A foundry wants to take the loading of its shot blasting cabinets off its people. It needs a floor-mounted six-axis heavy payload industrial arm, complete with gripper and its own air and cable supply. The arm picks raw round castings, holds them in the cabinet, turns them over and sets them down anywhere round its base. Other tools of up to the full rated load will follow on the same arm.

The air carries shot and abrasive dust. The foundry runs the arms itself and pays for their repairs, so its fitters must be able to change a motor on site without taking the arm apart. A run into the end of an axis's travel should cost a cheap part, not a main one. A casting must not fall if the current fails or an air hose tears.

Price matters in the middle way: it should suit its class, but a stopped cabinet soon costs more than a better part. The control cabinet is separate and supplied by others. Processes and suppliers are open.

| Item | Target or limit |
|---|---|
| Yearly volume | 1,500 |
| Rated load, acting at the tool face | 210 kg |
| Reach, base axis to wrist centre | at least 2,250 mm |
| Turn about the base | full circle, no dead sector |
| Wrist tilt | at least ±110° |
| Forearm roll and tool roll | at least ±300° each |
| Speed, three main axes | at least 75°/s |
| Speed, forearm roll and wrist tilt | at least 90°/s |
| Speed, tool roll | at least 160°/s |
| Mass with gripper, without cabinet | at most 1,500 kg |
| Castings gripped | 105 to 130 mm across, up to 25 kg |
| Tool face | ISO 9409-1-160-6-M10 |
| Floor | eight M24 anchors and two 20 mm pins on an 820 mm circle |
| Lifting | M20 eye bolts, 860 kg each on a slanted leg |
| Supplies | three-phase 400 V through the cabinet, air at 6 bar |

## Design

**What 210 kg asks of each joint**

The load weighs 210 × 9.81 = 2,060 N. I set the shoulder 410 mm ahead of the base axis, the link arm at 1,000 mm, the forearm at 1,100 mm with a 55 mm elbow offset, and the tool face 230 mm beyond the wrist. That reaches 410 + 1,000 + 1,101 = 2,511 mm to the wrist centre.

Stretched level, the load puts 2,060 × 2.33 = 4,800 N m on the shoulder. The arm's own weight adds about 4,500, so the shoulder sees about 9,300 N m. The elbow sees 2,060 × 1.33 = 2,740 N m plus about 1,200 of its own. The wrist sees 2,060 × 0.23 = 474 N m plus the hand.

**Choices that shape the arm**

| Question | Option | At the brief's limits | Result |
|---|---|---|---|
| Holding the shoulder | Motor alone | 9,300 N m against 6,400 rated: a 52 N m motor instead of 36 | Lost |
| | Coil spring | At 250 mm mean diameter and 32 mm wire about 360 mm solid; with 209 mm of stroke it needs 570, and the eyes come within 511 | Lost |
| | Oil cylinder on gas accumulators | 70 mm bore, 35 mm rod | Chosen |
| Wrist motors | In the wrist | Two motors, 26 kg, moved 1.2 m forward: 300 N m more on the elbow, and power cables across the roll | Lost |
| | Behind the elbow | Three concentric shafts | Chosen |
| Link arm | Forked | The second leg must pass outside motor 3, which ends 340 mm left of centre | Lost |
| | One-sided | The load twists it with 2,060 × 0.248 = 510 N m | Chosen |
| Base stop | Fixed block | A 40 mm pin and a 50 mm block at 405 mm radius cost 13° | Lost |
| | Trailing slider | More than a full circle | Chosen |
| Air to the tool | Hoses across the tool roll | They wind up over 600° | Lost |
| | Rotary feed-through | 66 mm more overhang | Chosen |

The shoulder barrel is 500 mm across, so its back is 410 − 250 = 160 mm from the base axis. That leaves room for motor 1 to stand on the axis and drive straight down.

**Motors and reducers, axis by axis**

Axes 1 to 3 use one servo size (36 N m), axes 4 to 6 a smaller one (11 N m). All six reducers are cycloidal. Peak torque is 2.5 times rated.

| Axis | Holding torque, N m | Rated, N m | Ratio | Set speed | Motor, rpm |
|---|---|---|---|---|---|
| 1 | acceleration only | 6,400 | 210 | 86°/s | 3,010 |
| 2 | 4,200 after balancing | 6,400 | 211 | 84°/s | 2,954 |
| 3 | 3,900 | 5,500 | 181 | 84°/s | 2,534 |
| 4 | 474 plus hand | 1,300 | 160 | 100°/s | 2,667 |
| 5 | 474 plus hand | 1,300 | 160 | 110°/s | 2,933 |
| 6 | acceleration only | 700 | 101 | 184°/s | 3,097 |

The main reducers' bearings carry the links, so those joints need no others. Each main pinion sits on a ground journal in its motor's shaft. Its spline carries only torque.

**The balancer**

The piston's ring area is π/4 × (70² − 35²) = 2,886 mm². With the link arm level the oil stands at 118 bar and pulls with 34 kN on a 179 mm lever: 6,100 N m. The worst remainder comes with the link arm part way down and the forearm level, about 4,200 N m. Fast moves reach 150 bar and 43 kN. A disc bursts by 200 bar, below the accumulators' 210.

**Three drives through one forearm**

The wrist motors stand in a row at 160 mm pitch. Motor 6 drives the inner shaft directly. Motors 4 and 5 drive two tubes round it through toothed belts, and slide 1.5 mm each way to tension them. The outer tube drives the forearm roll. The other two shafts turn through mitre gears and a belt in each cheek of the fork. An eccentric idler tensions each of those belts.

The right cheek is a separate casting, so that a cutter can reach the left one's inner face.

**Stops meant to fail cheaply**

- Axis 1: peak torque presses with 16,000 / 0.405 = 40 kN on a slider on a 30 mm rod. Bracket, rod and slider unbolt.
- Axis 2: a pin meets two polyurethane buffers on steel cores. At 84°/s the load alone brings 210 × (2.33 × 1.47)² / 2 = 1,230 J: over 7 mm of polyurethane 176 kN, against 57 kN at peak torque. A crush part like axis 3's isn't in the model yet.
- Axis 3: 13,750 / 0.212 = 65 kN goes through a steel cup with 349 mm² of wall, 186 MPa. In a crash the cup is meant to fold, so that only it is changed.

**Holding a casting**

The cylinder gives 1,600 N. On Vs with flanks at 30° the pads press with 1,600 / cos 30° = 1,850 N. At a friction of 0.4 that holds 740 N, three times 25 kg. The valve has to grip without current, and a check valve on the gripper keeps the air in if a hose tears.

**Pieces and how they are made**

| Pieces | Material | Process and what it asks |
|---|---|---|
| Base, column, link arm | ductile iron | Sand cast with cores, milled; draft, and drilling in jigs |
| Forearm, fork, cheek, swing housing | aluminium A356 | Sand cast, milled; iron would weigh about 2.6 times as much out on the arm |
| Belt covers | aluminium A356 | Gravity die cast: two per arm, 3,000 a year, pay for a die; 5 mm walls |
| Pinions | 16MnCr5 | Turned, hobbed, case-hardened, ground |
| Drive shafts | 42CrMo4, 100Cr6 | Precision tube and bar; seal tracks and races hardened |
| Pulleys, tool flange | C45 | Turned, then milled or splined |
| Balancer head and eyes | ductile iron | Sand cast, machined |
| Drum, valve panel, outrigger, fingers | S355 | Laser cut; drum rolled, panel folded |
| Cable boxes, hose guide | DC01, aluminium 5052 | Laser cut, folded |

Motors, reducers, bearings, mitre gears, belts, seals, accumulators, gripper cylinder, feed-through and warning plate are bought.

**Cables, hoses and dust**

The base reducer's 44 mm bore already holds the 40 mm pinion, so the harness goes round it. One conduit rolls in a loop between pedestal and drum, rises through the column's plate and follows the link arm. A Y piece there splits motor cables from tool lines. No motor cable enters the wrist. The gearboxes have sealed oil rooms, and the wrist belts run dry under gasketed covers.

**Assembly and service**

Base, reducer 1 and trailing stop come first, then column, motor 1, reducer 2, link arm, motor 2 and balancer. The forearm follows with reducer 3. The wrist is built on a bench with its shafts and slides into the forearm. Pulleys, belts and motors 4 to 6 go in from the rear, then gripper and harness. Every motor is held by four screws from outside. Axes 2 and 3 are drained before their pinions come out.

**Check against the brief**

| Target | Verdict |
|---|---|
| 1,500 a year | Processes chosen for it; not costed |
| Middle price | Not costed |
| 210 kg at the tool face | Met in holding torque on every axis; tilting load on the reducers' bearings, and strength and stiffness of the castings, to be tested |
| Reach 2,250 mm | Met: 2,511 mm |
| Full circle | Met: ±185° |
| Wrist tilt ±110° | Met: ±125° |
| Rolls ±300° | Met: ±350° each; hose life to be tested |
| Speeds 75, 90, 160°/s | Met on axes 1 to 5: at least 84 and 100°/s within 3,000 rpm. Axis 6 is geared for 178°/s, but its inner shaft's whirling is to be tested |
| Mass 1,500 kg | Met: 1,295 kg estimated; to be weighed |
| Castings 105 to 130 mm, 25 kg | Size met: pads stand 137 mm apart open and close on 101, so at 105 each jaw has 2.4 mm of travel left. The pads' points, sunk to their full 1.2 mm, take 1.2 / cos 30° = 1.4 of it. Vs 2 mm farther from the gripper's middle would leave only about 0.4 mm, and pads that bite or wear that deep would let the casting drop. Grip to be tested at 105 first |
| Tool face, floor | Met: six M10 on 160 mm; eight M24 holes and two of 20 mm on 820 mm |
| Lifting | Met: three eyes, of which two carry 1,720 kg, against 1,500 at most |
| Supplies | Met: 400 V motors, gripper rated at 6 bar |
| No fall without current or air | Not shown yet: the valve's coil wire is named GRIP, so its rest position must be settled, and the check valve's leakage worked out; both to be tested |
| Motor change on site | Met by layout, with the arm propped, since each brake sits in its motor; time to be tested. Motor 2 holds a hazard: with the arm level and empty, the balancer lifts with 6,100 N m against 4,500 of weight, and would swing the arm up at the fitter. A plate on the shoulder above motor 2 tells him to prop the arm, then let the oil down through the balancer's filling coupling until its gauge shows 0 bar: 0 × 2,886 mm² is no pull, and the prop carries the 4,500 |
| Cheap part lost at a stop | Open on axis 2, which needs a crush part before release. Crashes on axes 1, 2, 3 and 5 to be tested; axes 4 and 6 have no hard stop, and a run-on of axis 4 winds up its air hoses |
| Shot and dust | To be tested; a jacket for gripper, feed-through and air hoses isn't drawn yet, and must be |

Also open before release:

- Near the ends of axes 4 and 5 the gripper's air hoses bend and twist more than is good for long life. If they wear early, these axes must be held to the ±300° and ±110° asked.
- In the last 25° of axis 3's backward travel the outrigger pushes the hose sleeve aside. One of them must move, or the travel end sooner.
- In a full-speed crash on axis 3 the forearm casting sees an estimated 160 MPa against a yield of 180. The cup's folding force must be measured, and kept under 100 × 180 / 160 = 112 kN.
- The balancer cap's stud takes the whole swing of the pull at its neck, which therefore has a 4 mm cove. Its fatigue under 19 to 43 kN must be worked out.
- The inner shaft is slender. With hinged ends it would whirl near 2,980 rpm; its extra end supports should raise that to about 4,400, to be tested before axis 6 is released even for the 160°/s asked, which takes 160 / 6 × 101 = 2,693 rpm.

design.py (build123d, millimetres) builds the pieces and their assembly, and ends with product, the parts list, where each made piece names the folder of its shop programs. Its other words: bodies: what moves as one, the first standing still; joins: how the copies of a body hold; joints: a tree, each at 0 in the pose drawn; loops: pins that close a linkage; couples: gears, screws, belts and cables; followers: pushed along until they touch; order: each copy with the way it comes from, and how far; show: about six seconds of the product at work; stands: false if it is held, hung or bolted down; mounted: what a wall, door or bench holds; pushed: stays until it is moved on; bends: pressed aside as the other moves; yearly: how many are made in a year; spec: the ratings, loads, sizes and flows of such a product; drives: what moves each axis; tools: tool points with their payload; harnesses: wires and cables with their ends, holds and runs, cut to length. Part 1 of 6:

FILE: design.py
"""Six-axis industrial arm for 210 kg, with balancer, hose package, valve panel and gripper.

Each link has a frame of its own: x forward, y to the robot's left, z up (along the link, for the link arm).
"""

from bisect import bisect
from collections import defaultdict, namedtuple
from contextlib import contextmanager
from functools import cache
from itertools import accumulate
from math import acos, asin, atan2, copysign, cos, degrees, hypot, pi, radians, sin, tan

from build123d import *


# ---------------------------------------------------------------- Axes
SHOULDER_OUT, SHOULDER_UP = 410, 865
LINK_LENGTH = 1000
ELBOW_OFFSET, FOREARM_LENGTH = 55, 1100
FLANGE_DISTANCE = 230
PAYLOAD = 210  # kg
POSE = {"A1": 28, "A2": -30, "A3": 133.5, "A4": 0, "A5": 24, "A6": 0}  # A2 from upright, A3 from stretched
TRAVEL = {"A1": (-185, 185), "A2": (-56, 90), "A3": (-119, 155), "A4": (-350, 350), "A5": (-125, 125), "A6": (-350, 350)}
SPEED = {"A1": 86, "A2": 84, "A3": 84, "A4": 100, "A5": 110, "A6": 184}

# ---------------------------------------------------------------- Fits and threads
STOCK = 3  # on machined faces of castings
PLAY, PRESS = 0.04, 0.02  # on the diameter, taken off or added to the shaft
RING_GROOVE = 4.15  # wide and 2.4 deep: it squeezes an O-ring of 3 mm cord by 20%
PITCH = {3: 0.5, 4: 0.7, 5: 0.8, 6: 1, 8: 1.25, 10: 1.5, 12: 1.75, 14: 1.5, 16: 2, 18: 1.5, 20: 2.5, 24: 2}  # M14, M18 and M24 are fine threads
CLEARANCE = {3: 3.4, 4: 4.5, 5: 5.5, 6: 6.6, 8: 9, 10: 11, 12: 13.5, 16: 17.5, 24: 26}
SUNK_HEAD = {6: 13.44, 16: 33.6}  # ISO 10642
SERRATED_WASHER = {5: (5.3, 10, 0.6), 6: (6.4, 11, 0.7)}  # DIN 6798 A; they bite through the paint and earth boxes and drum
WASHER = {8: (8.4, 16, 1.6), 10: (10.5, 20, 2), 12: (13, 24, 2.5)}  # ISO 7089, 300 HV
BORE_CLIP, CLIP_GROOVE, CLIP_DEPTH = 2.5, 2.65, 1.5  # DIN 472, for bores of 68 to 75
DOWEL_D, DOWEL_LENGTH = 10, 24

# ---------------------------------------------------------------- Drives
Bolts = namedtuple("Bolts", "size count circle unused", defaults=((),))
Reducer = namedtuple("Reducer", "d flange spigot spigot_length height carrier case_bolts carrier_bolts")
BIG = Reducer(450, 32, 370, 45, 70, 310, Bolts(16, 16, 415), Bolts(16, 18, 275))  # axes 1 and 2
BIG_AT_LINK = BIG._replace(carrier_bolts=BIG.carrier_bolts._replace(unused=(8, 9)))  # two threads lie under the balancer's crank
MID = Reducer(340, 24, 284, 40, 52, 236, Bolts(12, 16, 312), Bolts(16, 12, 200))  # axis 3
SMALL = Reducer(220, 14, 180, 24, 38, 150, Bolts(8, 12, 200), Bolts(10, 8, 124))  # axes 4 and 5
TINY = Reducer(190, 14, 156, 30, 44, 126, Bolts(8, 12, 173), Bolts(10, 8, 76))  # axis 6
PILOT = 4  # depth of the recess that centres a carrier
Cycloid = namedtuple("Cycloid", "module planet_teeth pin_circle pin eccentric cam journal post disc_from")
BIG_CYCLOID = Cycloid(2.5, 63, 330, 14, 3, 70, 40, 76, -16)
MID_CYCLOID = Cycloid(2, 54, 260, 12, 2.4, 50, 30, 54, -20)
PINS, DISC_WIDTH, PLANET_WIDTH, PINION_TEETH, PINION_SHIFT = 40, 22.4, 14, 12, 0.4
PINION_SHANK, SEAL_D, SEAL_WIDTH, SEAL_DEPTH, SEAL_BOSS = 40, 52, 7, 9, 84
PINION_JOURNAL, PINION_SPLINE, COPPER_RING = (30, 24), 20, (10.2, 16, 1)  # a pinion's seat in its motor's shaft, and the DIN 7603 ring under its centre screw
PINION_SCREW = {1: 220, 2: 140, 3: 220}  # M10

Spline = namedtuple("Spline", "d teeth")  # DIN 5480, module 1
SPLINE_INNER, SPLINE_MAIN, SPLINE_MIDDLE, SPLINE_OUTER = Spline(16, 14), Spline(24, 22), Spline(30, 28), Spline(45, 44)
Motor = namedtuple("Motor", "flange thick body corner length cap spigot bolts shaft nose spline socket")
MAIN_MOTOR = Motor(190, 16, 170, 95, 232, 26, 180, Bolts(12, 4, 215), 42, 40, SPLINE_MAIN, 35)  # IEC 60072 flange FF215
WRIST_MOTOR = Motor(142, 12, 132, 73, 210, 8, 130, Bolts(10, 4, 165), 32, 20, SPLINE_INNER, 38)  # IEC 60072 flange FF165
MOTOR_PITCH = 160
SOCKET_TURN = {1: 90, 2: -90, 3: -90, 4: 0, 5: 0, 6: 0}  # of each motor's angle sockets, from pointing toward its flange
WRIST_RATIO, FLANGE_RATIO = 160, 101
JOURNAL_D, JOURNAL_LENGTH, DRAW_SCREW_AT = 24, 30, 28  # seat of a pulley in a wrist motor's hollow shaft, and head of its centre screw
RELIEF = 11  # room for the hob behind a spline
BELT_PITCH, BELT_WIDTH, PULLEY_TEETH, PULLEY_D, PULLEY_WIDTH, PULLEY_RIM = 8, 12, 24, 59.75, 14, 66  # profile 8M
GROOVE_ROOT, GROOVE_FLARE, GROOVE_TIP, GROOVE_DEPTH, BELT_BACK = 2.7, 11, 0.9, 3.4, 2.2  # ISO 13050 H8M: root radius, degrees of each flank, tip radius
MOTOR_SHIFT, SHIFT_SCREW = 1.5, 8  # each way: motors 4 and 5 slide on thinner screws to tension their belts
TENSIONER_AT, TENSIONER_TEETH, TENSIONER_D, TENSIONER_THROW = -96, 22, 54.65, 6  # an idler on an eccentric lifts one span of each wrist belt
WRIST_BELT = {5: 688, 6: 544}  # pitch lengths
MITRE_MODULE, MITRE_TEETH, MITRE_FRONT, MITRE_BACK = 2.5, 24, 23, 50  # faces measured from the apex

# ---------------------------------------------------------------- Base
FOOT_D, FOOT_HEIGHT, FOOT_BOLTS = 890, 36, Bolts(24, 8, 820)
BASE_TOP, LOOP_FLOOR, LOOP_RADIUS, SOLE_D = 435, 80, 300, 740
DRUM_RADIUS, DRUM_FROM, DRUM_TO, SHEET = 363, 54, 467, 2
DRUM_SPLIT, DRUM_SCREW_UP, DRUM_SCREWS = 118, 68, (8, 44, 104, 140, 172)  # degrees from each half's edge
POST_OUT, POST_TOP = 405, 366
POST_ROWS = [(30, 28, 35.5, 72), (76, 27, 35, 54), (POST_TOP + STOCK, 25, 30, 50)]  # height, outward, inward, half width
STOP_BAR, STOP_SPAN, STOP_FLOOR, STOP_ROD_D, STOP_ROD_UP, STOP_TRAVEL, STOP_SCREWS = (256, 50, 75), 216, 34, 30, 54, 67, 56
SLIDER_BAR, SLIDER_FOOT, SLIDER_LUG, SLIDER_GAP = (40, 50, 65), 40, 20, 0.2
Case = namedtuple("Case", "angle width height up out")
MOTOR_BOX = Case(208.5, 130, 290, 270, 455)
DATA_BOX = Case(240, 160, 140, 335, 450)
BOX_TAB, CLINCH_HOLE = 22, 6.4
BOX_CORNER_GAP, BOX_BEAD, BEAD_SQUEEZE = 0.2, 6, 1.7
GROMMET_ANGLE, GROMMET_UP = 194, 105
Entry = namedtuple("Entry", "name hole cable")  # a grommet in the drum
HOSE_ENTRY, MAIN_ENTRY, WRIST_ENTRY, RESOLVER_ENTRY = Entry("Grommet", 40, 32), Entry("Main cable grommet", 20, 12.5), Entry("Wrist cable grommet", 16, 8.8), Entry("Resolver cable grommet", 12, 6)
POWER_PITCH, RESOLVER_PLUGS = 28, [(x, y) for x in (-50, 50) for y in (-30, 0, 30)]  # of the plugs inside the boxes
PANEL_ANGLE, PANEL_OUT, PANEL_SHEET = 148, 388, 5
PANEL_LEFT, PANEL_RIGHT, PANEL_BOTTOM, PANEL_TOP, PANEL_FOOT, PANEL_LEG = -295, 155, 180, 360, 56, -40

# ---------------------------------------------------------------- Column
PLATE_D, PLATE_UNDER, PLATE_RIM, PLATE_TOP = 880, 470, 497, 535
MOTOR1_UP = 620
SHOULDER_D, SHOULDER_WALL, SHOULDER_LEFT, SHOULDER_SLANT = 500, 16, 142, 10
MOTOR2_LEFT = 50
CARRIER_RIGHT = -171  # where the carriers of reducers 2 and 3 meet the link arm
SHOULDER_RIGHT, ARM_RIGHT = CARRIER_RIGHT + BIG.height, CARRIER_RIGHT + MID.height
BOWL_WALL, BOWL_BEAD = 14, 34
BOWL = [(172, 166), (20, 212), (-215, 205), (-372, 62), (-388, -205), (-80, -196), (80, -178), (180, -80)]  # corners of its outer face
BOWL_LEFT, BOWL_RIGHT = 712, 786  # heights of its rim
BUFFER_D, BUFFER_LENGTH, BUFFER_SPIGOT = 50, 42, (30, 8)
EAR_ROWS, EAR_ROOT = [(STOCK, 70, 104), (-32, 64, 96), (-48, 28, 92)], 45  # an ear for a buffer of axis 2: height, diameter under the buffer and at its root
EAR_FLUTE = 44  # in the rear ear: cutter and socket pass down to the carrier screw under it
STOP_PIN_D, STOP_PIN_HEAD, STOP_PIN_DEPTH, STOP1_SUNK = 40, 40, 45, 16  # the pin of axis 1 sits so much deeper
STOP2_RADIUS, STOP3_RADIUS = 280, 212
CUP_D, CUP_WALL, CUP_LENGTH, CUP_FLOOR, CUP_LID, ELBOW_BUFFER = 40, 3, 42, 5, 6, 10  # the crush cups of axis 3, and the buffers on their lids
STOP3_UP, STOP3_RIB_TOP = 24, 45  # the cups' axes and the top of their rib, from the seat of reducer 3

# ---------------------------------------------------------------- Balancer
PIVOT_DISTANCE, PIVOT_DROP, CRANK = 696, 10, 185  # the pivot lies PIVOT_DROP degrees under the level of axis 2
BALANCER_RIGHT, BOSS_RIGHT = -388, -340
OIL_BAR = 150  # at most
BORE, ROD, BARREL_D, BARREL_THREAD, BARREL_FROM, BARREL_TO = 70, 35, 90, 85, 116, 366
HEAD_FROM, HEAD_TO, HEAD_D, HEAD_LOBE, ROD_END, ROD_LENGTH = 326, 412, 108, 116, 80, 282
HEAD_TURN = 30  # the accumulators hang so far under the level
EYE_D, EYE_WIDTH, EYE_BEARING = 112, 50, (40, 68, 38)  # two sealed rows of cylindrical rollers, which also keep the barrel from rolling over
PIN_D, PIN_DEPTH, KEEPER_AT, KEEPER_GROOVE = 50, 95, -78, 42

# ---------------------------------------------------------------- Link arm
LINK_INNER, LINK_OUTER = CARRIER_RIGHT + PILOT, -328
LINK_HUB, LINK_HEAD, LINK_WALL, LINK_RIB, HUB_FLOOR = 490, 360, 15, 14, 30
LINK_WIDTHS = [(180, 290), (870, 222)]  # height, width
LINK_CROSS_RIBS = (455, 630)

# ---------------------------------------------------------------- Forearm
ARM_REAR, ARM_REAR_WALL, ARM_WALL, MOTOR3_LEFT = -160, 24, 13, 108
ARM_ROWS = [(-163, -198, 362, 88, 7), (-120, -198, 356, 94, 6), (-60, -190, 332, 99, 5), (10, -168, 292, 101, 4.5), (120, -116, 232, 102, 4),
            (230, -82, 190, 103, 3.2), (340, -60, 171, 104, 2.5), (450, -52, 162, 105, 2.1), (560, -52, 162, 107, 2), (645, -53, 163, 108, 2)]  # x, bottom, top, half width, fullness
BULKHEAD, PORT_AT, PORT_D = -60, 346, 80
BELT5_AT, BELT4_AT = -128, -97  # rear faces of the two rear pulleys
GUIDE_AT, GUIDE_SLOPE, GUIDE_HEIGHT, GUIDE_WIDTH, GUIDE_SHEET, GUIDE_LENGTH = (-10, 0, 455), 18.5, 125, 148, 4, 676
GUIDE_HEEL, GUIDE_KNEE, TAIL_DROP, TAIL_LENGTH, GUIDE_LIP = -58, -90, 40, 280, 30  # at the knee the bracket turns down by so many degrees, and runs on over the wrist motors
GUIDE_COVER, GUIDE_COVER_WIDTH, GUIDE_COVER_NOSE = (0, 396, 100), 92, (50, 50)  # from, to, height; inside; length of its slanted front, and height at the tip
GUIDE_COVER_GAP = 160  # its right wall begins so much later, and leaves room for the hose clamp and the air hoses
GUIDE_SLOT, GUIDE_SLOTS_AT, GUIDE_SLOT_UP = (14, 56), (130, 266), 24
OUTRIGGER_AT, OUTRIGGER_UP, HOSE_RIGHT = 370, 174, -380

# ---------------------------------------------------------------- Wrist, from its centre
WRIST_JOINT, FORK_REAR = -438, -348
NOSE = FOREARM_LENGTH + WRIST_JOINT
NOSE_BOLTS, NOSE_PILOT = Bolts(10, 12, 194), 160
CROSS5_AT, CROSS6_AT = -246, -174
CHEEK_IN, CHEEK_FLOOR, CHEEK_RIM, COVER_TOP = 99, 116, 132, 179
COVER_WALL, COVER_ROUND, COVER_DOME = 5, 16, (104, 6)  # the dome on axis 5: diameter and rise
SCOOP_FLOOR, SCOOP_SLOPE, SPINE, COVER_HUBS = 159, 25, 40, (156, 108)  # what stands out of the scoops' floor
FENDER_ANGLE, FENDER_FROM, FENDER_TO, FENDER_WIDTHS, FENDER_THICK = -64, 98, 186, (96, 48), 45
CHEEK, COVER, POCKET = (250, 148), (192, 140), (154, 106)  # diameters at axis 5 and at the rear
NECK_ROWS = [(-335, 107, 107, 2), (-295, 113, 105, 2.5), (-250, 116, 98, 3.2), (-200, 116, 82, 4), (-165, 116, 58, 4), (-140, 116, 33, 4), (-123, 116, 12, 4)]  # x, half width, half height, fullness
NECK_ROOM = [(-288, 62, 70, 2.5), (-250, 66, 76, 3), (-205, 66, 66, 4), (-170, 66, 47, 4), (-150, 66, 31, 4), (-136, 66, 13, 4)]
SWING_D, SWING_RIGHT, SWING_NOSE, TRUNNION = 224, -94, 157, 100
SWING_LEFT = CHEEK_IN + PILOT - SMALL.height
SLEEVE_D, SLEEVE_FLANGE, SLEEVE_TOP, SLEEVE_BOLTS = 70, 99, CHEEK_FLOOR + 8, Bolts(6, 4, 84)
GEAR_BEARING, PULLEY_BEARING, TRUNNION_BEARING = (17, 40, 12), (25, 47, 12), (TRUNNION, 125, 13)  # 6203, 6005 and 61820
MIDDLE_BEARING, OUTER_BEARING, TIP_BEARING, THRUST_BEARING = (30, 72, 19), (45, 75, 16), (10, 26, 8), (17, 35, 12)  # 6306, 6009, 6000 and 51203
TIP_AT, WAVE_SPRING = CROSS6_AT - 2, 1  # the boss in the fork that carries the tip of the axis 6 shaft
INNER_CUP, OUTER_CUP, INNER_CUP_SEAL, OUTER_CUP_SEAL = (17, 23, 12), (30, 37, 12), (17, 23, 3), (30, 37, 4)  # HK1712 and HK3012 to DIN 618, and their sealing rings
GEAR_SEAL, INPUT_SEAL, TUBE_SEAL = (17, 47, 7), (24, 40, 7), (48, 62, 8)  # DIN 3760
SHAFT_SHOULDER, BELT_AT, GEAR_BEARING_AT, GEAR_SEAL_AT, SLEEVE_RING_AT = 118, 131, 96, 110.5, 85
INPUT_SEAL_AT, PULLEY_BEARING_AT, PULLEY_BOSS = 105, 113, 126
BUFFER5_D, BUFFER5_LENGTH = 30, 10
FLANGE_D, FLANGE_PILOT, FLANGE_BOLTS = 200, 100, Bolts(10, 6, 160)  # ISO 9409-1-160-6-M10

# ---------------------------------------------------------------- Gripper and hoses
SWIVEL_HEIGHT, SWIVEL_FLOOR, SWIVEL_WAIST, SWIVEL_RING = 66, 15, 184, (216, 8, 42)  # the air's rotary feed-through; its ring: diameter, from, to
GRIPPER_PLATE, CROSS_PLATE, PILLAR_D, PILLAR_LENGTH = (236, 150, 12), (180, 110, 12), 18, 86
GRIPPER, GRIPPER_CYLINDER, GRIPPER_WING = (190, 56, 84), (100, 90), 40  # the jaws' guide stands out from the cylinder, from this height up
JAW_AT, JAW_STROKE, FINGER_LENGTH = 66, 30, 132
AIR_PORT_PITCH, ELBOW, ELBOW_STUD = 32, 20, (10, 8)  # a push-in elbow is as high as it is long
HOSE_SLEEVE_D, HOSE_SLEEVE_BEND, HOSE_SLEEVE_LEAN = 65, (50, 580, 30), 11  # on the rear bow; straight length, radius and angle as it lies, and its plane's angle to the link arm's
CUFF, CUFF_COLLAR = (82, 62, 150), (88, 26)  # at its end: thick end, thin end and length; diameter and length
Clamp = namedtuple("Clamp", "conduit bore up span")
TRUNK, BRANCH = Clamp(44, 59, 48, 100), Clamp(31, 42, 36, 76)
TOOL_HOSE = TRUNK._replace(conduit=39, bore=52.5)
BOARD, BOARD_HOLES, STANDOFF = (140, 120, 1.6), (128, 108), 10

# ---------------------------------------------------------------- Frames
COLUMN = Rot(0, 0, 180)
BASE = COLUMN * Rot(0, 0, -POSE["A1"])
LINK = COLUMN * Pos(SHOULDER_OUT, 0, SHOULDER_UP) * Rot(0, POSE["A2"], 0)
ARM = LINK * Pos(0, 0, LINK_LENGTH) * Rot(0, POSE["A3"] - 90, 0)
FORK = ARM * Pos(FOREARM_LENGTH, 0, ELBOW_OFFSET) * Rot(POSE["A4"], 0, 0)
HAND = FORK * Rot(0, POSE["A5"], 0)
WAYS = {"+X": (1, 0, 0), "-X": (-1, 0, 0), "+Y": (0, 1, 0), "-Y": (0, -1, 0), "+Z": (0, 0, 1), "-Z": (0, 0, -1)}
HERE, FLIP = Location(), Rot(180, 0, 0)


def at(x, y, z, way="+Z"):
    """A place whose own z points that way. Its x is the frame's x, or y if it points along x."""
    return Plane((x, y, z), x_dir=(0, 1, 0) if "X" in way else (1, 0, 0), z_dir=WAYS[way]).location


def up(z):
    return Pos(0, 0, z)


def spin(angle):
    return Rot(0, 0, angle)


def polar(radius, angle):
    return radius * cos(radians(angle)), radius * sin(radians(angle))


def radial(radius, angle, z):
    """A place on a cylinder about z, pointing outward."""
    return spin(angle) * at(radius, 0, z, "+X")


def ring(place, bolts):
    """A bolt circle that straddles the x axis."""
    return [place * Pos(*polar(bolts.circle / 2, (k + 0.5) * 360 / bolts.count)) for k in range(bolts.count) if k not in bolts.unused]


def grid(place, xs, ys=(0,)):
    return [place * Pos(x, y) for x in xs for y in ys]


def both(size):
    return -size / 2, size / 2


# ================================================================ Sketches
def outline(points):
    """A polygon; a third number rounds that corner."""
    turn = sum(a[0] * b[1] - a[1] * b[0] for a, b in zip(points, [*points[1:], points[0]]))
    face = Face(Wire.make_polygon([p[:2] for p in (points if turn > 0 else points[::-1])]))
    for x, y, radius in (p for p in points if len(p) > 2):
        face = face.fillet_2d(radius, [face.vertices().sort_by_distance((x, y, 0))[0]])
    return face


def oblong(x0, x1, y0, y1, radius=0):
    return outline([(x, y, radius) if radius else (x, y) for x, y in ((x0, y0), (x1, y0), (x1, y1), (x0, y1))])


def disc(d):
    return Face(Wire.make_circle(d / 2))


def hull(d0, d1, length):
    """Two circles and their tangents: d0 at the origin, d1 at x = -length."""
    lean = 90 + degrees(asin((d0 - d1) / 2 / length))
    (ax, ay), (bx, by) = polar(d0 / 2, lean), polar(d1 / 2, lean)
    bx -= length
    return Face(Wire([Edge.make_three_point_arc((ax, -ay), (d0 / 2, 0), (ax, ay)), Edge.make_line((ax, ay), (bx, by)),
                      Edge.make_three_point_arc((bx, by), (-length - d1 / 2, 0), (bx, -by)), Edge.make_line((bx, -by), (ax, -ay))]))


def slot(d, length):
    return Pos(length / 2, 0) * hull(d, d, length)


Gear = namedtuple("Gear", "module teeth shift backlash angle", defaults=(0, 0.15, 20))


def half_tooth(gear, r):
    """Half the angle that a tooth spans at this radius, in radians."""
    m, pressure, pitch = gear.module, radians(gear.angle), gear.module * gear.teeth / 2
    involute = lambda a: tan(a) - a
    return (pi * m / 2 + 2 * gear.shift * m * tan(pressure) - gear.backlash) / (2 * pitch) + involute(pressure) - involute(acos(min(pitch * cos(pressure) / r, 1)))


def tooth_points(gear, steps, radii=None):
    """The outline of involute teeth, the first on +x. A spline gives the radii of root and tip, and has a gap on +x."""
    m, pitch = gear.module, gear.module * gear.teeth / 2
    root, tip = radii or (pitch - m * (1.25 - gear.shift), pitch + m * (1 + gear.shift))
    low = root if radii else root + 0.3 * m
    flank = [(r := low + (tip - low) * k / steps, half_tooth(gear, r)) for k in range(steps + 1)]
    if not radii:
        flank.insert(0, (root, half_tooth(gear, low) + 0.22 * m / root))
    return [polar(r, degrees(pi * (2 * k + bool(radii)) / gear.teeth + side * a)) for k in range(gear.teeth) for side in (-1, 1) for r, a in flank[::-side]]


def spline_form(spline, backlash=0.1):
    return Gear(1, spline.teeth, (spline.d - spline.teeth - 1.1) / 2, backlash, 30)


def tip_d(spline):
    return spline.d - 0.2


def hub_bore(spline):
    return spline.d - 2


def root_d(spline):
    return spline.d - 2.3


def relief_d(spline):
    return spline.d - 2.6


def spline_shaft(spline):
    return tooth_points(spline_form(spline), 2, (root_d(spline) / 2, tip_d(spline) / 2))


def spline_hub(spline):
    """The broach's outline."""
    return tooth_points(spline_form(spline, 0), 2, (hub_bore(spline) / 2, spline.d / 2))


def section(x, y0, y1, half, fullness):
    """A superellipse across x, from y0 to y1 and half to each side of z = 0, with 2 degrees of draft from there."""
    y, wide, lean, edges = (y0 + y1) / 2, (y1 - y0) / 2, tan(radians(2)) * half, []
    for side in (1, -1):
        turns = [k * pi / 400 for k in range(401)]
        rise = [abs(sin(t)) ** (2 / fullness) if 0 < k < 400 else 0 for k, t in enumerate(turns)]
        fine = [Vector(x, y + (wide - lean * r) * copysign(abs(cos(t)) ** (2 / fullness), cos(t)), side * half * r) for t, r in zip(turns, rise)]
        run = [0, *accumulate((b - a).length for a, b in zip(fine, fine[1:]))]
        spots = [(bisect(run, s := run[-1] * k / 16) - 1, s) for k in range(1, 16)]
        points = [fine[0], *(fine[i] + (fine[i + 1] - fine[i]) * ((s - run[i]) / (run[i + 1] - run[i])) for i, s in spots), fine[-1]]
        ways = [Vector(0, -lean, way * side * half).normalized() * (run[-1] / 16) for way in (1, -1)]
        edges.append(Edge.make_spline(points, ways, parameters=list(range(17)), scale=False))
    return Wire(edges)


def even(rows, count):
    """Rows at even steps of their first number, on curves that pass through the given rows and never overshoot them."""
    rates = [[(v - u) / (b[0] - a[0]) for u, v in zip(a, b)] for a, b in zip(rows, rows[1:])]
    slopes = [rates[0], *([2 * p * q / (p + q) if p * q > 0 else 0 for p, q in zip(a, b)] for a, b in zip(rates, rates[1:])), rates[-1]]
    for i in range(count):
        x = rows[0][0] + (rows[-1][0] - rows[0][0]) * i / (count - 1)
        k = min(bisect([r[0] for r in rows], x), len(rows) - 1) - 1
        h = rows[k + 1][0] - rows[k][0]
        t = (x - rows[k][0]) / h
        yield [(1 + 2 * t) * (1 - t) ** 2 * a + t * (1 - t) ** 2 * h * p + t * t * (3 - 2 * t) * b + t * t * (t - 1) * h * q
               for a, b, p, q in zip(rows[k], rows[k + 1], slopes[k], slopes[k + 1])]


def sculpted(rows, plane, count=14):
    """A smooth solid through sections along x; the mould parts on the plane."""
    return Solid.make_loft([plane * section(*row) for row in even(rows, count)])


# ================================================================ Features, for use inside BuildPart
def pad(place, sketch, z0, z1, mode=Mode.ADD):
    """The sketch extruded from z0 to z1 of the place."""
    extrude(place * up(min(z0, z1)) * sketch, abs(z1 - z0), dir=Plane(place).z_dir, mode=mode)


def pocket(place, sketch, z0, z1):
    pad(place, sketch, z0, z1, Mode.SUBTRACT)


def turn(place, points, mode=Mode.ADD):
    """An outline of (radius, z) revolved about the place's z."""
    revolve(place * Rot(90, 0, 0) * outline(points), Axis(place), mode=mode)


def boss(place, d, z0, z1, length=0, draft=3, mode=Mode.ADD):
    """A drafted boss from its root at z0 to its top, of diameter d, at z1; with a length it is a slot along x."""
    root = d + 2 * abs(z1 - z0) * tan(radians(draft))
    if length:
        loft([place * up(z0) * slot(root, length), place * up(z1) * slot(d, length)], ruled=True, mode=mode)
    else:
        turn(place, [(0, z0), (root / 2, z0), (d / 2, z1), (0, z1)], mode)


# A milled seat: its floor is the place, and it clears d up to height. It may leave an island, run on to a second
# diameter (tail: d, length), or be a fit, which has a lead-in at the height of its mouth.
Seat = namedtuple("Seat", "name place d height island tail mouth", defaults=(0, None, 0))
# Holes that go down from their places. Tapped holes give the thread as d and its length as depth.
Holes = namedtuple("Holes", "name places d depth kind sink", defaults=("drilled", 0))
# The groove for a circlip in a bore; the clip lies on the place, and the bore's mouth is above.
Groove = namedtuple("Groove", "name place d")
# A V of 90 degrees, d wide, that runs along the place's x.
Notch = namedtuple("Notch", "name place d length")
LEAD_IN = 0.8


def tapped(name, places, size, depth):
    return Holes(name, places, size, depth, "tapped")


def reamed(name, places, d, depth):
    return Holes(name, places, d, depth, "reamed", d + 1)


def passing(name, places, size, depth, sunk=False):
    return Holes(name, places, CLEARANCE[size], depth, sink=SUNK_HEAD[size] if sunk else 0)


def drill_size(holes):
    """Diameter and depth of the drill that goes first."""
    if holes.kind == "tapped":
        return round(holes.d - PITCH[holes.d], 2), holes.depth + 3 * PITCH[holes.d]
    if holes.kind == "bored":
        return holes.d - 0.5, holes.depth
    return holes.d - (holes.kind == "reamed") * (0.15 if holes.d < 13 else 0.25), holes.depth


def cutters(feature):
    """The solids that a seat or a set of holes takes away."""
    spun = lambda points: Solid.revolve(Rot(90, 0, 0) * outline(points), 360, Axis.Z)
    r = feature.d / 2
    if isinstance(feature, Holes):
        drill, deep = drill_size(feature)
        mouth = [(feature.sink / 2, 0), (r, r - feature.sink / 2)] if feature.sink else [(r, 0)]
        floor = [(drill / 2, -feature.depth), (drill / 2, -deep)] if deep > feature.depth else []
        hole = spun([(0, 0), *mouth, (r, -feature.depth), *floor, (0, -deep)])
        return [place * hole for place in feature.places]
    if isinstance(feature, Groove):
        return [feature.place * up(BORE_CLIP - CLIP_GROOVE) * Solid.make_cylinder(r + CLIP_DEPTH, CLIP_GROOVE)]
    if isinstance(feature, Notch):
        end = Pos(feature.length / 2, 0) * Solid.revolve(spin(-90) * Rot(90, 0, 0) * outline([(0, -r), (r + 1, 1), (0, 1)]), 180, Axis.Z)
        vee = Solid.extrude(at(-feature.length / 2, 0, 0, "+X") * outline([(0, -r), (r + 1, 1), (-r - 1, 1)]), (feature.length, 0, 0))
        return [feature.place * (vee + end + spin(180) * end)]
    if feature.tail:
        return [feature.place * Solid.extrude(hull(feature.d, *feature.tail), (0, 0, feature.height))]
    wall = [(r, feature.mouth - LEAD_IN), (r + LEAD_IN, feature.mouth), (r + LEAD_IN, feature.height + 1)] if feature.mouth else [(r, feature.height)]
    return [feature.place * spun([(feature.island / 2, 0), (r, 0), *wall, (feature.island / 2, wall[-1][1])])]


def machine(features):
    add([solid for feature in features for solid in cutters(feature)], mode=Mode.SUBTRACT, clean=False)


def fit(name, place, d, depth):
    """An H7 bore that goes down from the place."""
    return Seat(name, place * up(-depth), d, depth, mouth=depth)


def spanner_flats(across, d, z, long):
    """Two flats on a diameter d, with their middle at z."""
    chord = round((d * d - across * across) ** 0.5) + 4
    return [Seat("spanner flat", radial(across / 2, angle, z) * Pos(chord / 2, 0), long, (d - across) / 2 + 1, tail=(long, chord)) for angle in (0, 180)]


# A turned piece: (diameter, z where it ends) for each step outside and inside, from start upward.
# Cones lead an outside step into a seal or a bore, and mouths lead a seal into a step of the bore: (z of its shoulder, diameter there).
# Coves undercut a shoulder with a full radius: (z of the shoulder, diameter at the bottom, radius).
Turning = namedtuple("Turning", "start outside inside chamfer threads cones mouths coves", defaults=((), 0.5, (), (), (), ()))
Thread = namedtuple("Thread", "male d pitch z0 z1")
CONE_SLOPE = tan(radians(20))


def contour(turning, inside=False):
    """(radius, z) along the outside or the bore, with a lead-in at each end and shoulder. Grooves stay sharp."""
    steps, out = (turning.inside, -1) if inside else (turning.outside, 1)
    if not steps:
        return [(0, turning.start), (0, turning.outside[-1][1])]
    ends, radii, points = [turning.start, *(z for _, z in steps)], [-out * 1e6, *(d / 2 for d, _ in steps), -out * 1e6], []
    groove = lambda k: 0 < k <= len(steps) and out * radii[k] < min(out * radii[k - 1], out * radii[k + 1])
    for k, (r, z0, z1) in enumerate(zip(radii[1:], ends, ends[1:]), 1):
        c0, c1 = (min(turning.chamfer, (z1 - z0) / 3) if r and out * (r - radii[n]) > turning.chamfer and not groove(n) else 0 for n in (k - 1, k + 1))
        cone0, cone1 = (max(out * (r - dict(turning.mouths if inside else turning.cones).get(z, 2 * r) / 2), 0) for z in (z0, z1))
        points += [(r - out * cone0, z0), (r, z0 + cone0 / CONE_SLOPE)] if cone0 else [(r - out * c0, z0), (r, z0 + c0)] if c0 else [(r, z0)]
        points += [(r, z1 - cone1 / CONE_SLOPE), (r - out * cone1, z1)] if cone1 else [(r, z1 - c1), (r - out * c1, z1)] if c1 else [(r, z1)]
    return points


def lathe(turning):
    turn(HERE, contour(turning) + contour(turning, inside=True)[::-1])
    for z, d, radius in turning.coves:
        revolve(Rot(90, 0, 0) * Pos(d / 2 + 2 * radius, z - radius) * hull(2 * radius, 2 * radius, radius), Axis.Z, mode=Mode.SUBTRACT)


def hob(teeth, z0, z1):
    """A spline or a gear."""
    points = spline_shaft(teeth) if isinstance(teeth, Spline) else tooth_points(teeth, 4)
    pocket(HERE, disc(2 * max(hypot(*p) for p in points) + 1) - outline(points), z0, z1)


def broach(spline, z0, z1):
    pocket(HERE, outline(spline_hub(spline)), z0, z1)


def folded(points, thick, radius):
    """The section of a bent sheet: points lie on one face, and the metal is to their left."""
    corners = [Vector(*p) for p in points]
    normals = [(b - a).normalized().rotate(Axis.Z, 90) for a, b in zip(corners, corners[1:])]
    near, far = [], []
    for corner, before, after in zip(corners, [normals[0], *normals], [*normals, normals[-1]]):
        other, left = corner + (before + after) * (thick / (1 + before.dot(after))), before.cross(after).Z
        radii = [(), ()] if abs(left) < 1e-9 else [(radius + thick,), (radius,)][::1 if left > 0 else -1]
        near.append((corner.X, corner.Y, *radii[0]))
        far.append((other.X, other.Y, *radii[1]))
    return outline(near + far[::-1])


# ================================================================ Where units sit, each in its link's frame
TOOL = HAND * at(FLANGE_DISTANCE, 0, 0, "+X") * spin(POSE["A6"])
REDUCER1 = at(0, 0, BASE_TOP)
REDUCER2 = at(SHOULDER_OUT, SHOULDER_RIGHT, SHOULDER_UP, "-Y")
REDUCER3 = at(0, ARM_RIGHT, 0, "-Y")
REDUCER4 = at(FORK_REAR, 0, 0, "-X")
REDUCER5 = at(0, SWING_LEFT, 0, "+Y")
REDUCER6 = at(SWING_NOSE, 0, 0, "+X")
MOTOR1_SEAT = at(0, 0, MOTOR1_UP) * spin(90)  # a motor's sockets lie toward its seat's +x
MOTOR2_SEAT = at(SHOULDER_OUT, MOTOR2_LEFT, SHOULDER_UP, "+Y") * spin(180)
MOTOR3_SEAT = at(0, MOTOR3_LEFT, 0, "+Y") * spin(-90)
MOTOR4_SEAT, MOTOR6_SEAT, MOTOR5_SEAT = (at(ARM_REAR, 0, ELBOW_OFFSET + k * MOTOR_PITCH, "-X") for k in (-1, 0, 1))
CARRIER1 = REDUCER1 * up(BIG.height)
PINION_SEALS = {1: CARRIER1 * FLIP, 2: REDUCER2 * up(-89), 3: REDUCER3 * up(-78)}  # mouths of their bores, which look toward the oil
STOP = radial(POST_OUT, 180, POST_TOP) * Rot(-90, 0, 0)  # x along the slider's way, z up
STOP_DOWELS = grid(HERE, [0], both(26))  # the bracket carries the zeroing notch of axis 1
PANEL = radial(PANEL_OUT, PANEL_ANGLE, 0)
PANEL_SEAT = PANEL * at(PANEL_LEG, PANEL_FOOT, 24, "+Y")
GUIDE = Pos(*GUIDE_AT) * Rot(0, GUIDE_SLOPE, 0)
GUIDE_SEATS = [GUIDE * Pos(x, -8, -GUIDE_HEIGHT) * spin(90) for x in (0, 250)]
OUTRIGGER = at(OUTRIGGER_AT, 0, OUTRIGGER_UP) * spin(90)
PIVOT_X, PIVOT_Z = polar(PIVOT_DISTANCE, 180 + PIVOT_DROP)
PIVOT = at(SHOULDER_OUT + PIVOT_X, BOSS_RIGHT, SHOULDER_UP + PIVOT_Z, "-Y")
CRANK_PIN = at(0, BOSS_RIGHT, 0, "-Y") * Pos(*polar(CRANK, 180 + PIVOT_DROP))
PORT = at(PORT_AT, MOTOR3_LEFT, 45, "+Y")
# Hose clamps: the hose runs along y, and the screws lie along x
BASE_CLAMP = spin(150) * at(LOOP_RADIUS, 0, LOOP_FLOOR)
LOOP_CLAMP = spin(150) * at(LOOP_RADIUS - 8, 0, PLATE_UNDER + STOCK, "-Z")
COLUMN_CLAMP = at(60, -350, PLATE_TOP) * spin(-90)
LINK_CLAMP, ELBOW_CLAMP = at(0, LINK_OUTER - 5, 285, "-Y") * spin(45), at(-42, LINK_OUTER - 5, 620, "-Y") * spin(-8)
BOWL_TIE, ARM_TIE = at(-120, 140, PLATE_TOP) * spin(-90), at(-105, 91, 268, "+Y")
COVER_TIE, OUTRIGGER_TIE = Pos(CROSS5_AT, 0, COVER_TOP) * spin(82), at(-140, 0, 0, "-Z") * spin(32)
# Zeroing: beside each joint a cartridge guides the pointed 6 mm pin of the service gauge. The axis creeps past, and the pin sinks deepest
# into a V-notch in the next link at these angles. The notch lies across the travel, so it needs no exact place along its length
ZEROING = {"A1": 13.5, "A2": -42, "A3": 90, "A4": 0, "A5": 0, "A6": 0}
GAUGE_PIN, GAUGE_ARM_SPAN, GAUGE_ARM_PLATE = 6, 12, 10
GAUGE_DOWEL, GAUGE_DOWEL_SPAN = (5, 16), 28
ARM_RELIEF_D, ARM_RELIEF_DEPTH, ARM_RELIEF_RADIUS, ARM_RELIEF_ANGLE = 30, 15, 156, 134  # in the cheek's edge: room for the gauge arm when axis 5 runs onto a buffer
GAUGE_ARM = at(151, -FLANGE_D / 2 - 2, 0, "-Y")  # on the swing housing; it reaches over the tool flange's rim, and keeps the feed-through's ring from turning
SHOULDER = Pos(SHOULDER_OUT, 0, SHOULDER_UP)
RIDGE = SHOULDER * Rot(0, -50, 0)
GAUGES = {"A1": spin(150) * at(416, 0, 523), "A2": RIDGE * at(0, -72, STOP2_RADIUS, "+Y"), "A3": at(22, -90, -186, "+Y"),
          "A4": at(NOSE - 30, 0, ELBOW_OFFSET + 122, "-X"), "A5": Pos(108, 0, CHEEK_RIM), "A6": Pos(67, 0, GAUGE_ARM_PLATE)}
MARKS = {"A1": STOP.inverse() * spin(ZEROING["A1"]) * GAUGES["A1"] * up(POST_TOP + STOP_BAR[2] - GAUGES["A1"].position.Z),
         "A2": (SHOULDER * Rot(0, ZEROING["A2"], 0)).inverse() * GAUGES["A2"] * up(LINK_INNER - GAUGES["A2"].position.Y),
         "A3": up(LINK_LENGTH) * GAUGES["A3"] * up(LINK_INNER - GAUGES["A3"].position.Y),
         "A4": at(FORK_REAR + 1, 0, GAUGES["A4"].position.Z - ELBOW_OFFSET, "-X"),
         "A5": at(GAUGES["A5"].position.X, SWING_RIGHT + 1, 0, "-Y"),
         "A6": radial(FLANGE_D / 2, 180, (GAUGE_ARM * GAUGES["A6"]).position.X - FLANGE_DISTANCE)}
NOTCH_TURN = {"A1": 0, "A2": 90, "A3": 83, "A4": 90, "A5": 0, "A6": 90}


def buffer_places(place, radius, axis, ends):
    """Where two buffers meet a stop pin just past the ends of travel; ends are the pin's angles about the place."""
    clear = 2 * degrees(asin((BUFFER_D + STOP_PIN_D + 2) / 4 / radius))
    return [place * Pos(*polar(radius, ends(limit) + copysign(clear, ends(limit) - ends(POSE[axis])))) for limit in TRAVEL[axis]]


BUFFERS2 = buffer_places(REDUCER2, STOP2_RADIUS, "A2", lambda lean: 90 - lean)
# Axis 3: a rib fills the sector that the pin never enters. A crush cup stands on each of its ends, along the pin's way, 1.5 past the end of travel.
STOP3_RIB, STOP3_SECTOR = REDUCER3 * spin(sum(TRAVEL["A3"]) / 2), 360 + TRAVEL["A3"][0] - TRAVEL["A3"][1]
CUP_BACK = STOP_PIN_D / 2 + 1.5 + ELBOW_BUFFER + CUP_LID + CUP_LENGTH
CUP_SEATS = [spin(side * STOP3_SECTOR / 2) * at(STOP3_RADIUS, -side * CUP_BACK, STOP3_UP, way) for side, way in ((1, "+Y"), (-1, "-Y"))]
BUFFERS5 = [at(106, 0, side * 86, way) for side, way in ((1, "+Z"), (-1, "-Z"))]  # on the swing housing; they meet the fork's neck
STOP1_PIN = at(POST_OUT, 0, PLATE_UNDER, "-Z")
LINK_PINS = [at(0, LINK_INNER, z, "+Y") for z in (STOP2_RADIUS, LINK_LENGTH - STOP3_RADIUS)]
# Fill and drain plugs
FILLER = at(108, 0, MOTOR1_UP)  # of axis 1, over a crankshaft's bore
OIL_PLUGS = {"A1": [radial(231, angle, 378) for angle in (0, 90)],
             "A2": [at(SHOULDER_OUT, -4, SHOULDER_UP, "+Y") * Pos(*polar(164, angle)) for angle in (90, 270)],
             "A3": [REDUCER3 * radial(173, angle, -53) for angle in (292.5, 315)],
             "fork": [at(-250, 0, side * 103, way) for side, way in ((1, "+Z"), (-1, "-Z"))],  # two mitre pairs, the needle cups and reducer 4
             "hand": [at(0, -30, side * SWING_D / 2, way) for side, way in ((1, "+Z"), (-1, "-Z"))]}  # one mitre pair, reducers 5 and 6


def pilot(d):
    """The bore for a bought unit's spigot: the middle of H7."""
    return d + (0.03 if d > 250 else 0.02)


def case_seat(name, place, reducer):
    """Face, spigot bore and tapped ring for a reducer's case."""
    bolts = reducer.case_bolts
    return [Seat(f"{name} face", place, reducer.d + 14, STOCK + 1), fit(f"{name} spigot", place, pilot(reducer.spigot), reducer.spigot_length + 1),
            tapped(f"{name} case screws", ring(place, bolts), bolts.size, 2 * bolts.size + 2)]


def carrier_seat(name, place, reducer, thick, washer=0):
    """Pilot, bolt ring and head seats for a carrier; the place is the carrier's face, and points into this piece."""
    bolts, heads = reducer.carrier_bolts, ring(place * up(thick), reducer.carrier_bolts)
    return [fit(f"{name} pilot", place * up(-PILOT) * FLIP, pilot(reducer.carrier), PILOT),
            *(Seat(f"{name} head seat", head, max(1.5 * bolts.size, washer) + 3, STOCK + 1) for head in heads), passing(f"{name} carrier screws", heads, bolts.size, thick + 1)]


def carrier_pin(face):
    """The pilot centres a wrist carrier, so a diamond pin between its screws has only to set its angle."""
    return face * spin(45) * Pos(SMALL.carrier_bolts.circle / 2, 0)


def motor_seat(name, place, motor, face, depth, shift=0):
    size = SHIFT_SCREW if shift else motor.bolts.size
    return [Seat(f"{name} face", place, face, STOCK + 1), fit(f"{name} pilot", place, pilot(motor.spigot) + 2 * shift, depth),
            tapped(f"{name} screws", ring(place, motor.bolts), size, 2 * size + 3)]


def seal_seat(n, sunk=0):
    """The bore of a pinion's seal, which is pressed down to its shoulder; a wider way may lead to it."""
    way_in = [Seat(f"way to seal {n}", PINION_SEALS[n], SEAL_D + 8, sunk + 1)] if sunk else []
    return [*way_in, fit(f"seal {n}", PINION_SEALS[n], SEAL_D, SEAL_DEPTH)]


def foot_seat(name, place, span, wide=44):
    """A milled pad with two M8."""
    return [Seat(f"{name} pad", place * Pos(span / 2, 0), wide, STOCK + 1, tail=(wide, span)), tapped(f"{name} screws", grid(place, both(span)), 8, 18)]


def plug_holes(places, deep):
    return tapped("oil plugs M18x1.5", places, 18, deep)


def gauge_hole(axis, through):
    return reamed("zeroing cartridge", [GAUGES[axis]], 10, through)


def zeroing_notch(axis):
    return Notch("zeroing notch", MARKS[axis] * spin(NOTCH_TURN[axis]), 5, 8)


def lug(place, thick):
    """An ear for a cartridge or a mark, rooted toward -x."""
    pad(place, hull(22, 32, 22), -thick, 0)


def buffer_seats(places):
    """A buffer's spigot takes the blow, and its screw keeps it from tipping."""
    return [*(Seat("buffer seat", place, 60, STOCK + 1) for place in places), *(fit("buffer spigot", place, BUFFER_SPIGOT[0], BUFFER_SPIGOT[1] + 1) for place in places),
            tapped("buffer screws", [place * up(-BUFFER_SPIGOT[1] - 1) for place in places], 16, 32)]


def pin_seat(name, place, angle, radius):
    """The bore for a balancer pin, and the thread of the set screw that stands in its groove."""
    return fit(f"{name} pin", place, PIN_D, PIN_DEPTH), tapped("keeper", [place * radial(radius, angle, KEEPER_AT)], 10, radius - PIN_D / 2 + 3)


def hollowed(skin, rooms, features):
    """A casting: its skin, less what the cores keep free, machined."""
    with BuildPart() as part:
        add(skin)
        add(rooms, mode=Mode.SUBTRACT, clean=False)
        machine(features)
    return part.part


# ================================================================ Base
@cache
def base_skin():
    foot, seat = FOOT_D / 2, DRUM_RADIUS - 0.4
    with BuildPart() as part:
        turn(HERE, [(0, 6), (SOLE_D / 2 - 6, 6), (SOLE_D / 2 + STOCK, -STOCK), (foot, -STOCK), (foot - 1.5, FOOT_HEIGHT, 10), (seat + 8, DRUM_FROM), (seat, DRUM_FROM), (seat - 0.6, LOOP_FLOOR, 4),
                    (235, LOOP_FLOOR, 3), (229, BASE_TOP + STOCK), (182, BASE_TOP + STOCK), (180, 364, 3), (0, 364)])
        loft([Pos(-POST_OUT, 0, z) * oblong(-out, back, -half, half, 20) for z, out, back, half in POST_ROWS], ruled=True)  # post of the trailing stop
        boss(PANEL_SEAT, 36, -22, STOCK, length=90)
    return part.part


@cache
def base_rooms():
    """The hollow under the pedestal, eight pockets between ribs under the cable floor, and a channel in the back of the post"""
    with BuildPart() as part:
        turn(HERE, [(238, -20), (348, -20), (345, LOOP_FLOOR - 16, 10), (240, LOOP_FLOOR - 16, 10)])
        with PolarLocations(LOOP_RADIUS, 8, start_angle=22.5):
            Box(140, 16, 200, mode=Mode.SUBTRACT)
        turn(HERE, [(0, -20), (221, -20), (214, 348, 16), (0, 348)])
        pad(at(-POST_OUT, 0, 0, "+X"), oblong(-24, 24, -50, POST_TOP - 48, 20), -10, 36)
    return part.part


BASE_FIXTURE = [spin(angle) * at(325, 0, LOOP_FLOOR) for angle in (45, 135, 225, 315)]
EARTHING = [spin(angle) * at(420, 0, FOOT_HEIGHT + 8) for angle in (0, 90, 225, 315)]
BASE_FEATURES = [
    Seat("sole", at(0, 0, 0, "-Z"), FOOT_D + 4, STOCK + 1, island=SOLE_D - 4),
    *case_seat("reducer 1", REDUCER1, BIG),
    *(Seat("foundation bolt seat", place, 52, 18) for place in ring(up(FOOT_HEIGHT), FOOT_BOLTS)),
    *(Seat("foundation bolt", place, CLEARANCE[24], FOOT_HEIGHT + 1) for place in ring(up(-0.5), FOOT_BOLTS)),
    Holes("locating pins", [spin(angle) * at(FOOT_BOLTS.circle / 2, 0, 0, "-Z") for angle in (45, 270)], 20, 50, "reamed"),
    passing("drain and fixture holes", BASE_FIXTURE, 8, 20), tapped("earthing and fixture holes", EARTHING, 8, 52),
    Seat("stop post", STOP, 116, STOCK + 1), tapped("stop bracket screws", grid(STOP, both(STOP_SCREWS)), 16, 30),
    reamed("stop bracket dowels", [STOP * place for place in STOP_DOWELS], DOWEL_D, DOWEL_LENGTH / 2 + 2),
    *foot_seat("valve panel", PANEL_SEAT, 90),
    tapped("hose clamp screws", grid(BASE_CLAMP, both(TRUNK.span)), 8, 20),
    tapped("drum screws", [radial(DRUM_RADIUS, DRUM_SPLIT + half + angle, DRUM_SCREW_UP) for half in (0, 180) for angle in DRUM_SCREWS], 6, 12),
    plug_holes(OIL_PLUGS["A1"], 16), Holes("oil ways", OIL_PLUGS["A1"], 12, 54),
]


def make_base():
    return hollowed(base_skin(), base_rooms(), BASE_FEATURES)

# ================================================================ Column
def shoulder_outline(inset, foot):
    """The shoulder seen along axis 2: a barrel on a leg that is upright behind and slants in front."""
    r, low = SHOULDER_D / 2 - inset, foot - SHOULDER_UP
    chin = polar(r, -36)
    toe = chin[0] + (low - chin[1]) * tan(radians(36))
    return Face(Wire([Edge.make_three_point_arc(chin, (0, r), (-r, 0)), Edge.make_line((-r, 0), (-r, low)),
                      Edge.make_line((-r, low), (toe, low)), Edge.make_line((toe, low), chin)]))


def under_rim(drop):
    """All that lies under the bowl's rim, which climbs to the shoulder on both sides, and toward the pivot behind."""
    with BuildPart() as part:
        pad(at(0, 0, -drop, "-Y"), outline([(-420, 480), (220, 480), (220, BOWL_RIGHT + 215), (-15, BOWL_RIGHT, 90), (-420, BOWL_RIGHT)]), 20, 260)
        pocket(at(0, 0, -drop, "+X"), outline([(0, BOWL_LEFT - 20), (-165, BOWL_RIGHT + 1), (0, BOWL_RIGHT + 1)]), -430, -300)
        pad(at(0, 0, -drop, "-Y"), outline([(-420, 480), (220, 480), (220, BOWL_LEFT + 175), (-15, BOWL_LEFT, 90), (-420, BOWL_LEFT)]), -260, 60)
    return part.part


def bowl_wall():
    """The wall round motor 1, with a flared foot and a bead on top."""
    plan = folded(BOWL, BOWL_WALL, 110)
    wider = lambda by: Face(plan.outer_wire().offset_2d(by, Kind.INTERSECTION))
    with BuildPart() as part:
        pad(HERE, wider((BOWL_BEAD - BOWL_WALL) / 2), 600, 1000)
        add(under_rim(20), mode=Mode.SUBTRACT)
        pad(HERE, plan, PLATE_RIM, 1000)
        add(under_rim(0), mode=Mode.INTERSECT)
        extrude(up(PLATE_RIM - 4) * wider(26), 66, dir=(0, 0, 1), taper=24)
    return part.part


AXIS2 = at(SHOULDER_OUT, 0, SHOULDER_UP, "-Y")  # its z is the distance to the right
LIFTING_PAD = at(SHOULDER_OUT, 0, SHOULDER_UP + SHOULDER_D / 2 + 1)
# Three threads round the folded robot's centre of mass, for the rigger's eye bolts DIN 580 M20 (860 kg each on a slanted leg)
LIFTING_EYES, LIFTING_THREAD = [LIFTING_PAD * Pos(0, 20), at(PIVOT.position.X, -222, PIVOT.position.Z + 60), spin(112) * at(335, 0, PLATE_TOP + 2)], 34
PIVOT_KEEPER, CRANK_KEEPER = 90, PIVOT_DROP  # angles of the pins' set screws
WARNING_PLATE, WARNING_SPAN, WARNING_SEAT = (100, 64, SHEET), 84, LIFTING_PAD * Pos(0, 78)  # on the shoulder above motor 2, clear of the eye bolt
WARNING_SCREWS = grid(WARNING_SEAT, both(WARNING_SPAN))


@cache
def column_skin():
    rim, hub = PLATE_D / 2, BASE_TOP + BIG.height - PILOT
    with BuildPart() as part:
        pad(AXIS2, shoulder_outline(0, PLATE_RIM - 10), -220, -SHOULDER_RIGHT - 3)
        split(bisect_by=Plane(Pos(SHOULDER_OUT, SHOULDER_LEFT) * spin(-SHOULDER_SLANT) * at(0, 0, 0, "-Y")))
        fillet([e for e in part.edges() if e.bounding_box().max.Z > PLATE_TOP and e.bounding_box().size.Y < 150], 6)
        turn(HERE, [(0, PLATE_UNDER), (rim, PLATE_UNDER), (rim - 1, PLATE_RIM, 14), (374, PLATE_TOP + 2, 24), (0, PLATE_TOP + 2)])
        boss(MOTOR1_SEAT, 238, PLATE_TOP - MOTOR1_UP - 5, STOCK, draft=1.5)
        boss(FILLER, 34, PLATE_TOP - MOTOR1_UP - 5, STOCK, draft=1.5)
        boss(REDUCER2, BIG.d + 8, -10, STOCK)
        # Boss of the balancer's pivot, on a gusset
        turn(PIVOT, [(0, -158), (40, -158), (58, -140, 14), (54, STOCK), (0, STOCK)])
        pad(at(PIVOT.position.X - 25, 0, 0, "+X"), outline([(-180, 512), (-292, 500), (-326, 730), (-180, 730)]), -11, 11)
        pad(up(PIVOT.position.Z), outline([(PIVOT.position.X, -198), (PIVOT.position.X, -332), (70, -176), (40, -172), (-80, -190)]), -11, 11)  # takes the balancer's 7.9 kN m
        pad(at(25, 0, 0, "+X"), outline([(202, 530), (372, 530), (202, 690)]), -8, 8)  # gusset on the bowl's left
        for place in BUFFERS2:  # ears, which run out into the barrel
            lean = degrees(atan2(place.position.Z - SHOULDER_UP, place.position.X - SHOULDER_OUT))
            ear = place * spin(lean)
            loft([*(ear * up(z) * hull(d, root, EAR_ROOT) for z, d, root in EAR_ROWS), ear * Pos(-44, 0, -115) * hull(20, 26, 8)], ruled=True)
        pocket(ring(up(SHOULDER_UP), BIG.carrier_bolts)[-2], disc(EAR_FLUTE), 0, SHOULDER_D / 2)
        extrude(LIFTING_PAD * oblong(*both(120), -75, 115, 20), -12, taper=-30)  # it runs on to the left, under the warning plate
        boss(RIDGE * at(0, -20, 266) * spin(90), 24, -22, 0, length=110, draft=10)
        lug(GAUGES["A2"] * spin(-90), 24)
        boss(LIFTING_EYES[1], 44, -24, 0, draft=6)
        boss(GAUGES["A1"] * spin(90), 26, -26, 0, length=50, draft=10)
        add(bowl_wall())
        turn(HERE, [(0, PLATE_UNDER), (rim - 24, PLATE_UNDER), (rim - 26, 486, 6), (365, 517, 30), (180, 517, 10), (168, hub - STOCK), (0, hub - STOCK)], Mode.SUBTRACT)
        boss(STOP1_PIN, STOP_PIN_D + 24, -50, 0)
        boss(GAUGES["A1"] * up(PLATE_UNDER - GAUGES["A1"].position.Z) * FLIP, 24, -30, 0)
        boss(LIFTING_EYES[2] * FLIP, 44, 10, LIFTING_THREAD, draft=10)
        boss(LOOP_CLAMP, 32, -45, STOCK, length=TRUNK.span)
        boss(COLUMN_CLAMP, 36, -28, STOCK, length=TRUNK.span)
    return part.part


@cache
def column_rooms():
    right = -SHOULDER_RIGHT
    with BuildPart() as part:
        # The recess of motor 2, less gear drum, motor boss and radial ribs
        pad(AXIS2, shoulder_outline(SHOULDER_WALL, PLATE_TOP + 6), -230, right - 20)
        turn(AXIS2, [(0, right), (240, right), (240, right - 48), (204, right - 52, 8), (200, 6, 14), (124, 4, 8), (124, -MOTOR2_LEFT - STOCK), (0, -MOTOR2_LEFT - STOCK)], Mode.SUBTRACT)
        for angle in range(-30, 241, 30):
            if angle != 90:
                pocket(AXIS2 * spin(angle + copysign(7, 90 - angle)) * at(0, 0, 0, "-Y"), outline([(118, 60), (118, -38), (240, -85), (300, -85), (300, 90), (200, 90)]), -6, 6)
        pocket(LIFTING_EYES[0], disc(44), -LIFTING_THREAD, 0)
        boss(MOTOR2_SEAT * FLIP, 164, -STOCK - 1, 58)
        boss(PINION_SEALS[2] * FLIP, SEAL_BOSS, 0, SEAL_DEPTH + 5, mode=Mode.SUBTRACT)
        boss(MOTOR1_SEAT * FLIP, 164, -STOCK - 1, MOTOR1_UP - PLATE_TOP + 1)
        pad(REDUCER1, disc(PINION_SHANK + 4), 50, 110)
        pad(at(150, 112, 600, "+X"), disc(64), 0, 40)  # cable way to motor 2
        boss(REDUCER2 * FLIP, BIG.spigot - 12, -20, 72, draft=1.5)  # oil room
        pad(PINION_SEALS[2], disc(PINION_SHANK + 4), -20, 25)
        boss(PIVOT * FLIP, 39, -10, PIN_DEPTH + 3, draft=1)
        # The harness rises through an arc slot in the plate and leaves the bowl by a window
        with BuildSketch(Plane.XY.offset(PLATE_UNDER + 20)):
            SlotArc(Edge.make_three_point_arc(*(polar(284, angle) for angle in (170, 188, 206))), 88)
        extrude(amount=60)
        pad(at(-188, -160, 598, "-Y"), oblong(-72, 72, -50, 50, 40), 0, 75)
    return part.part
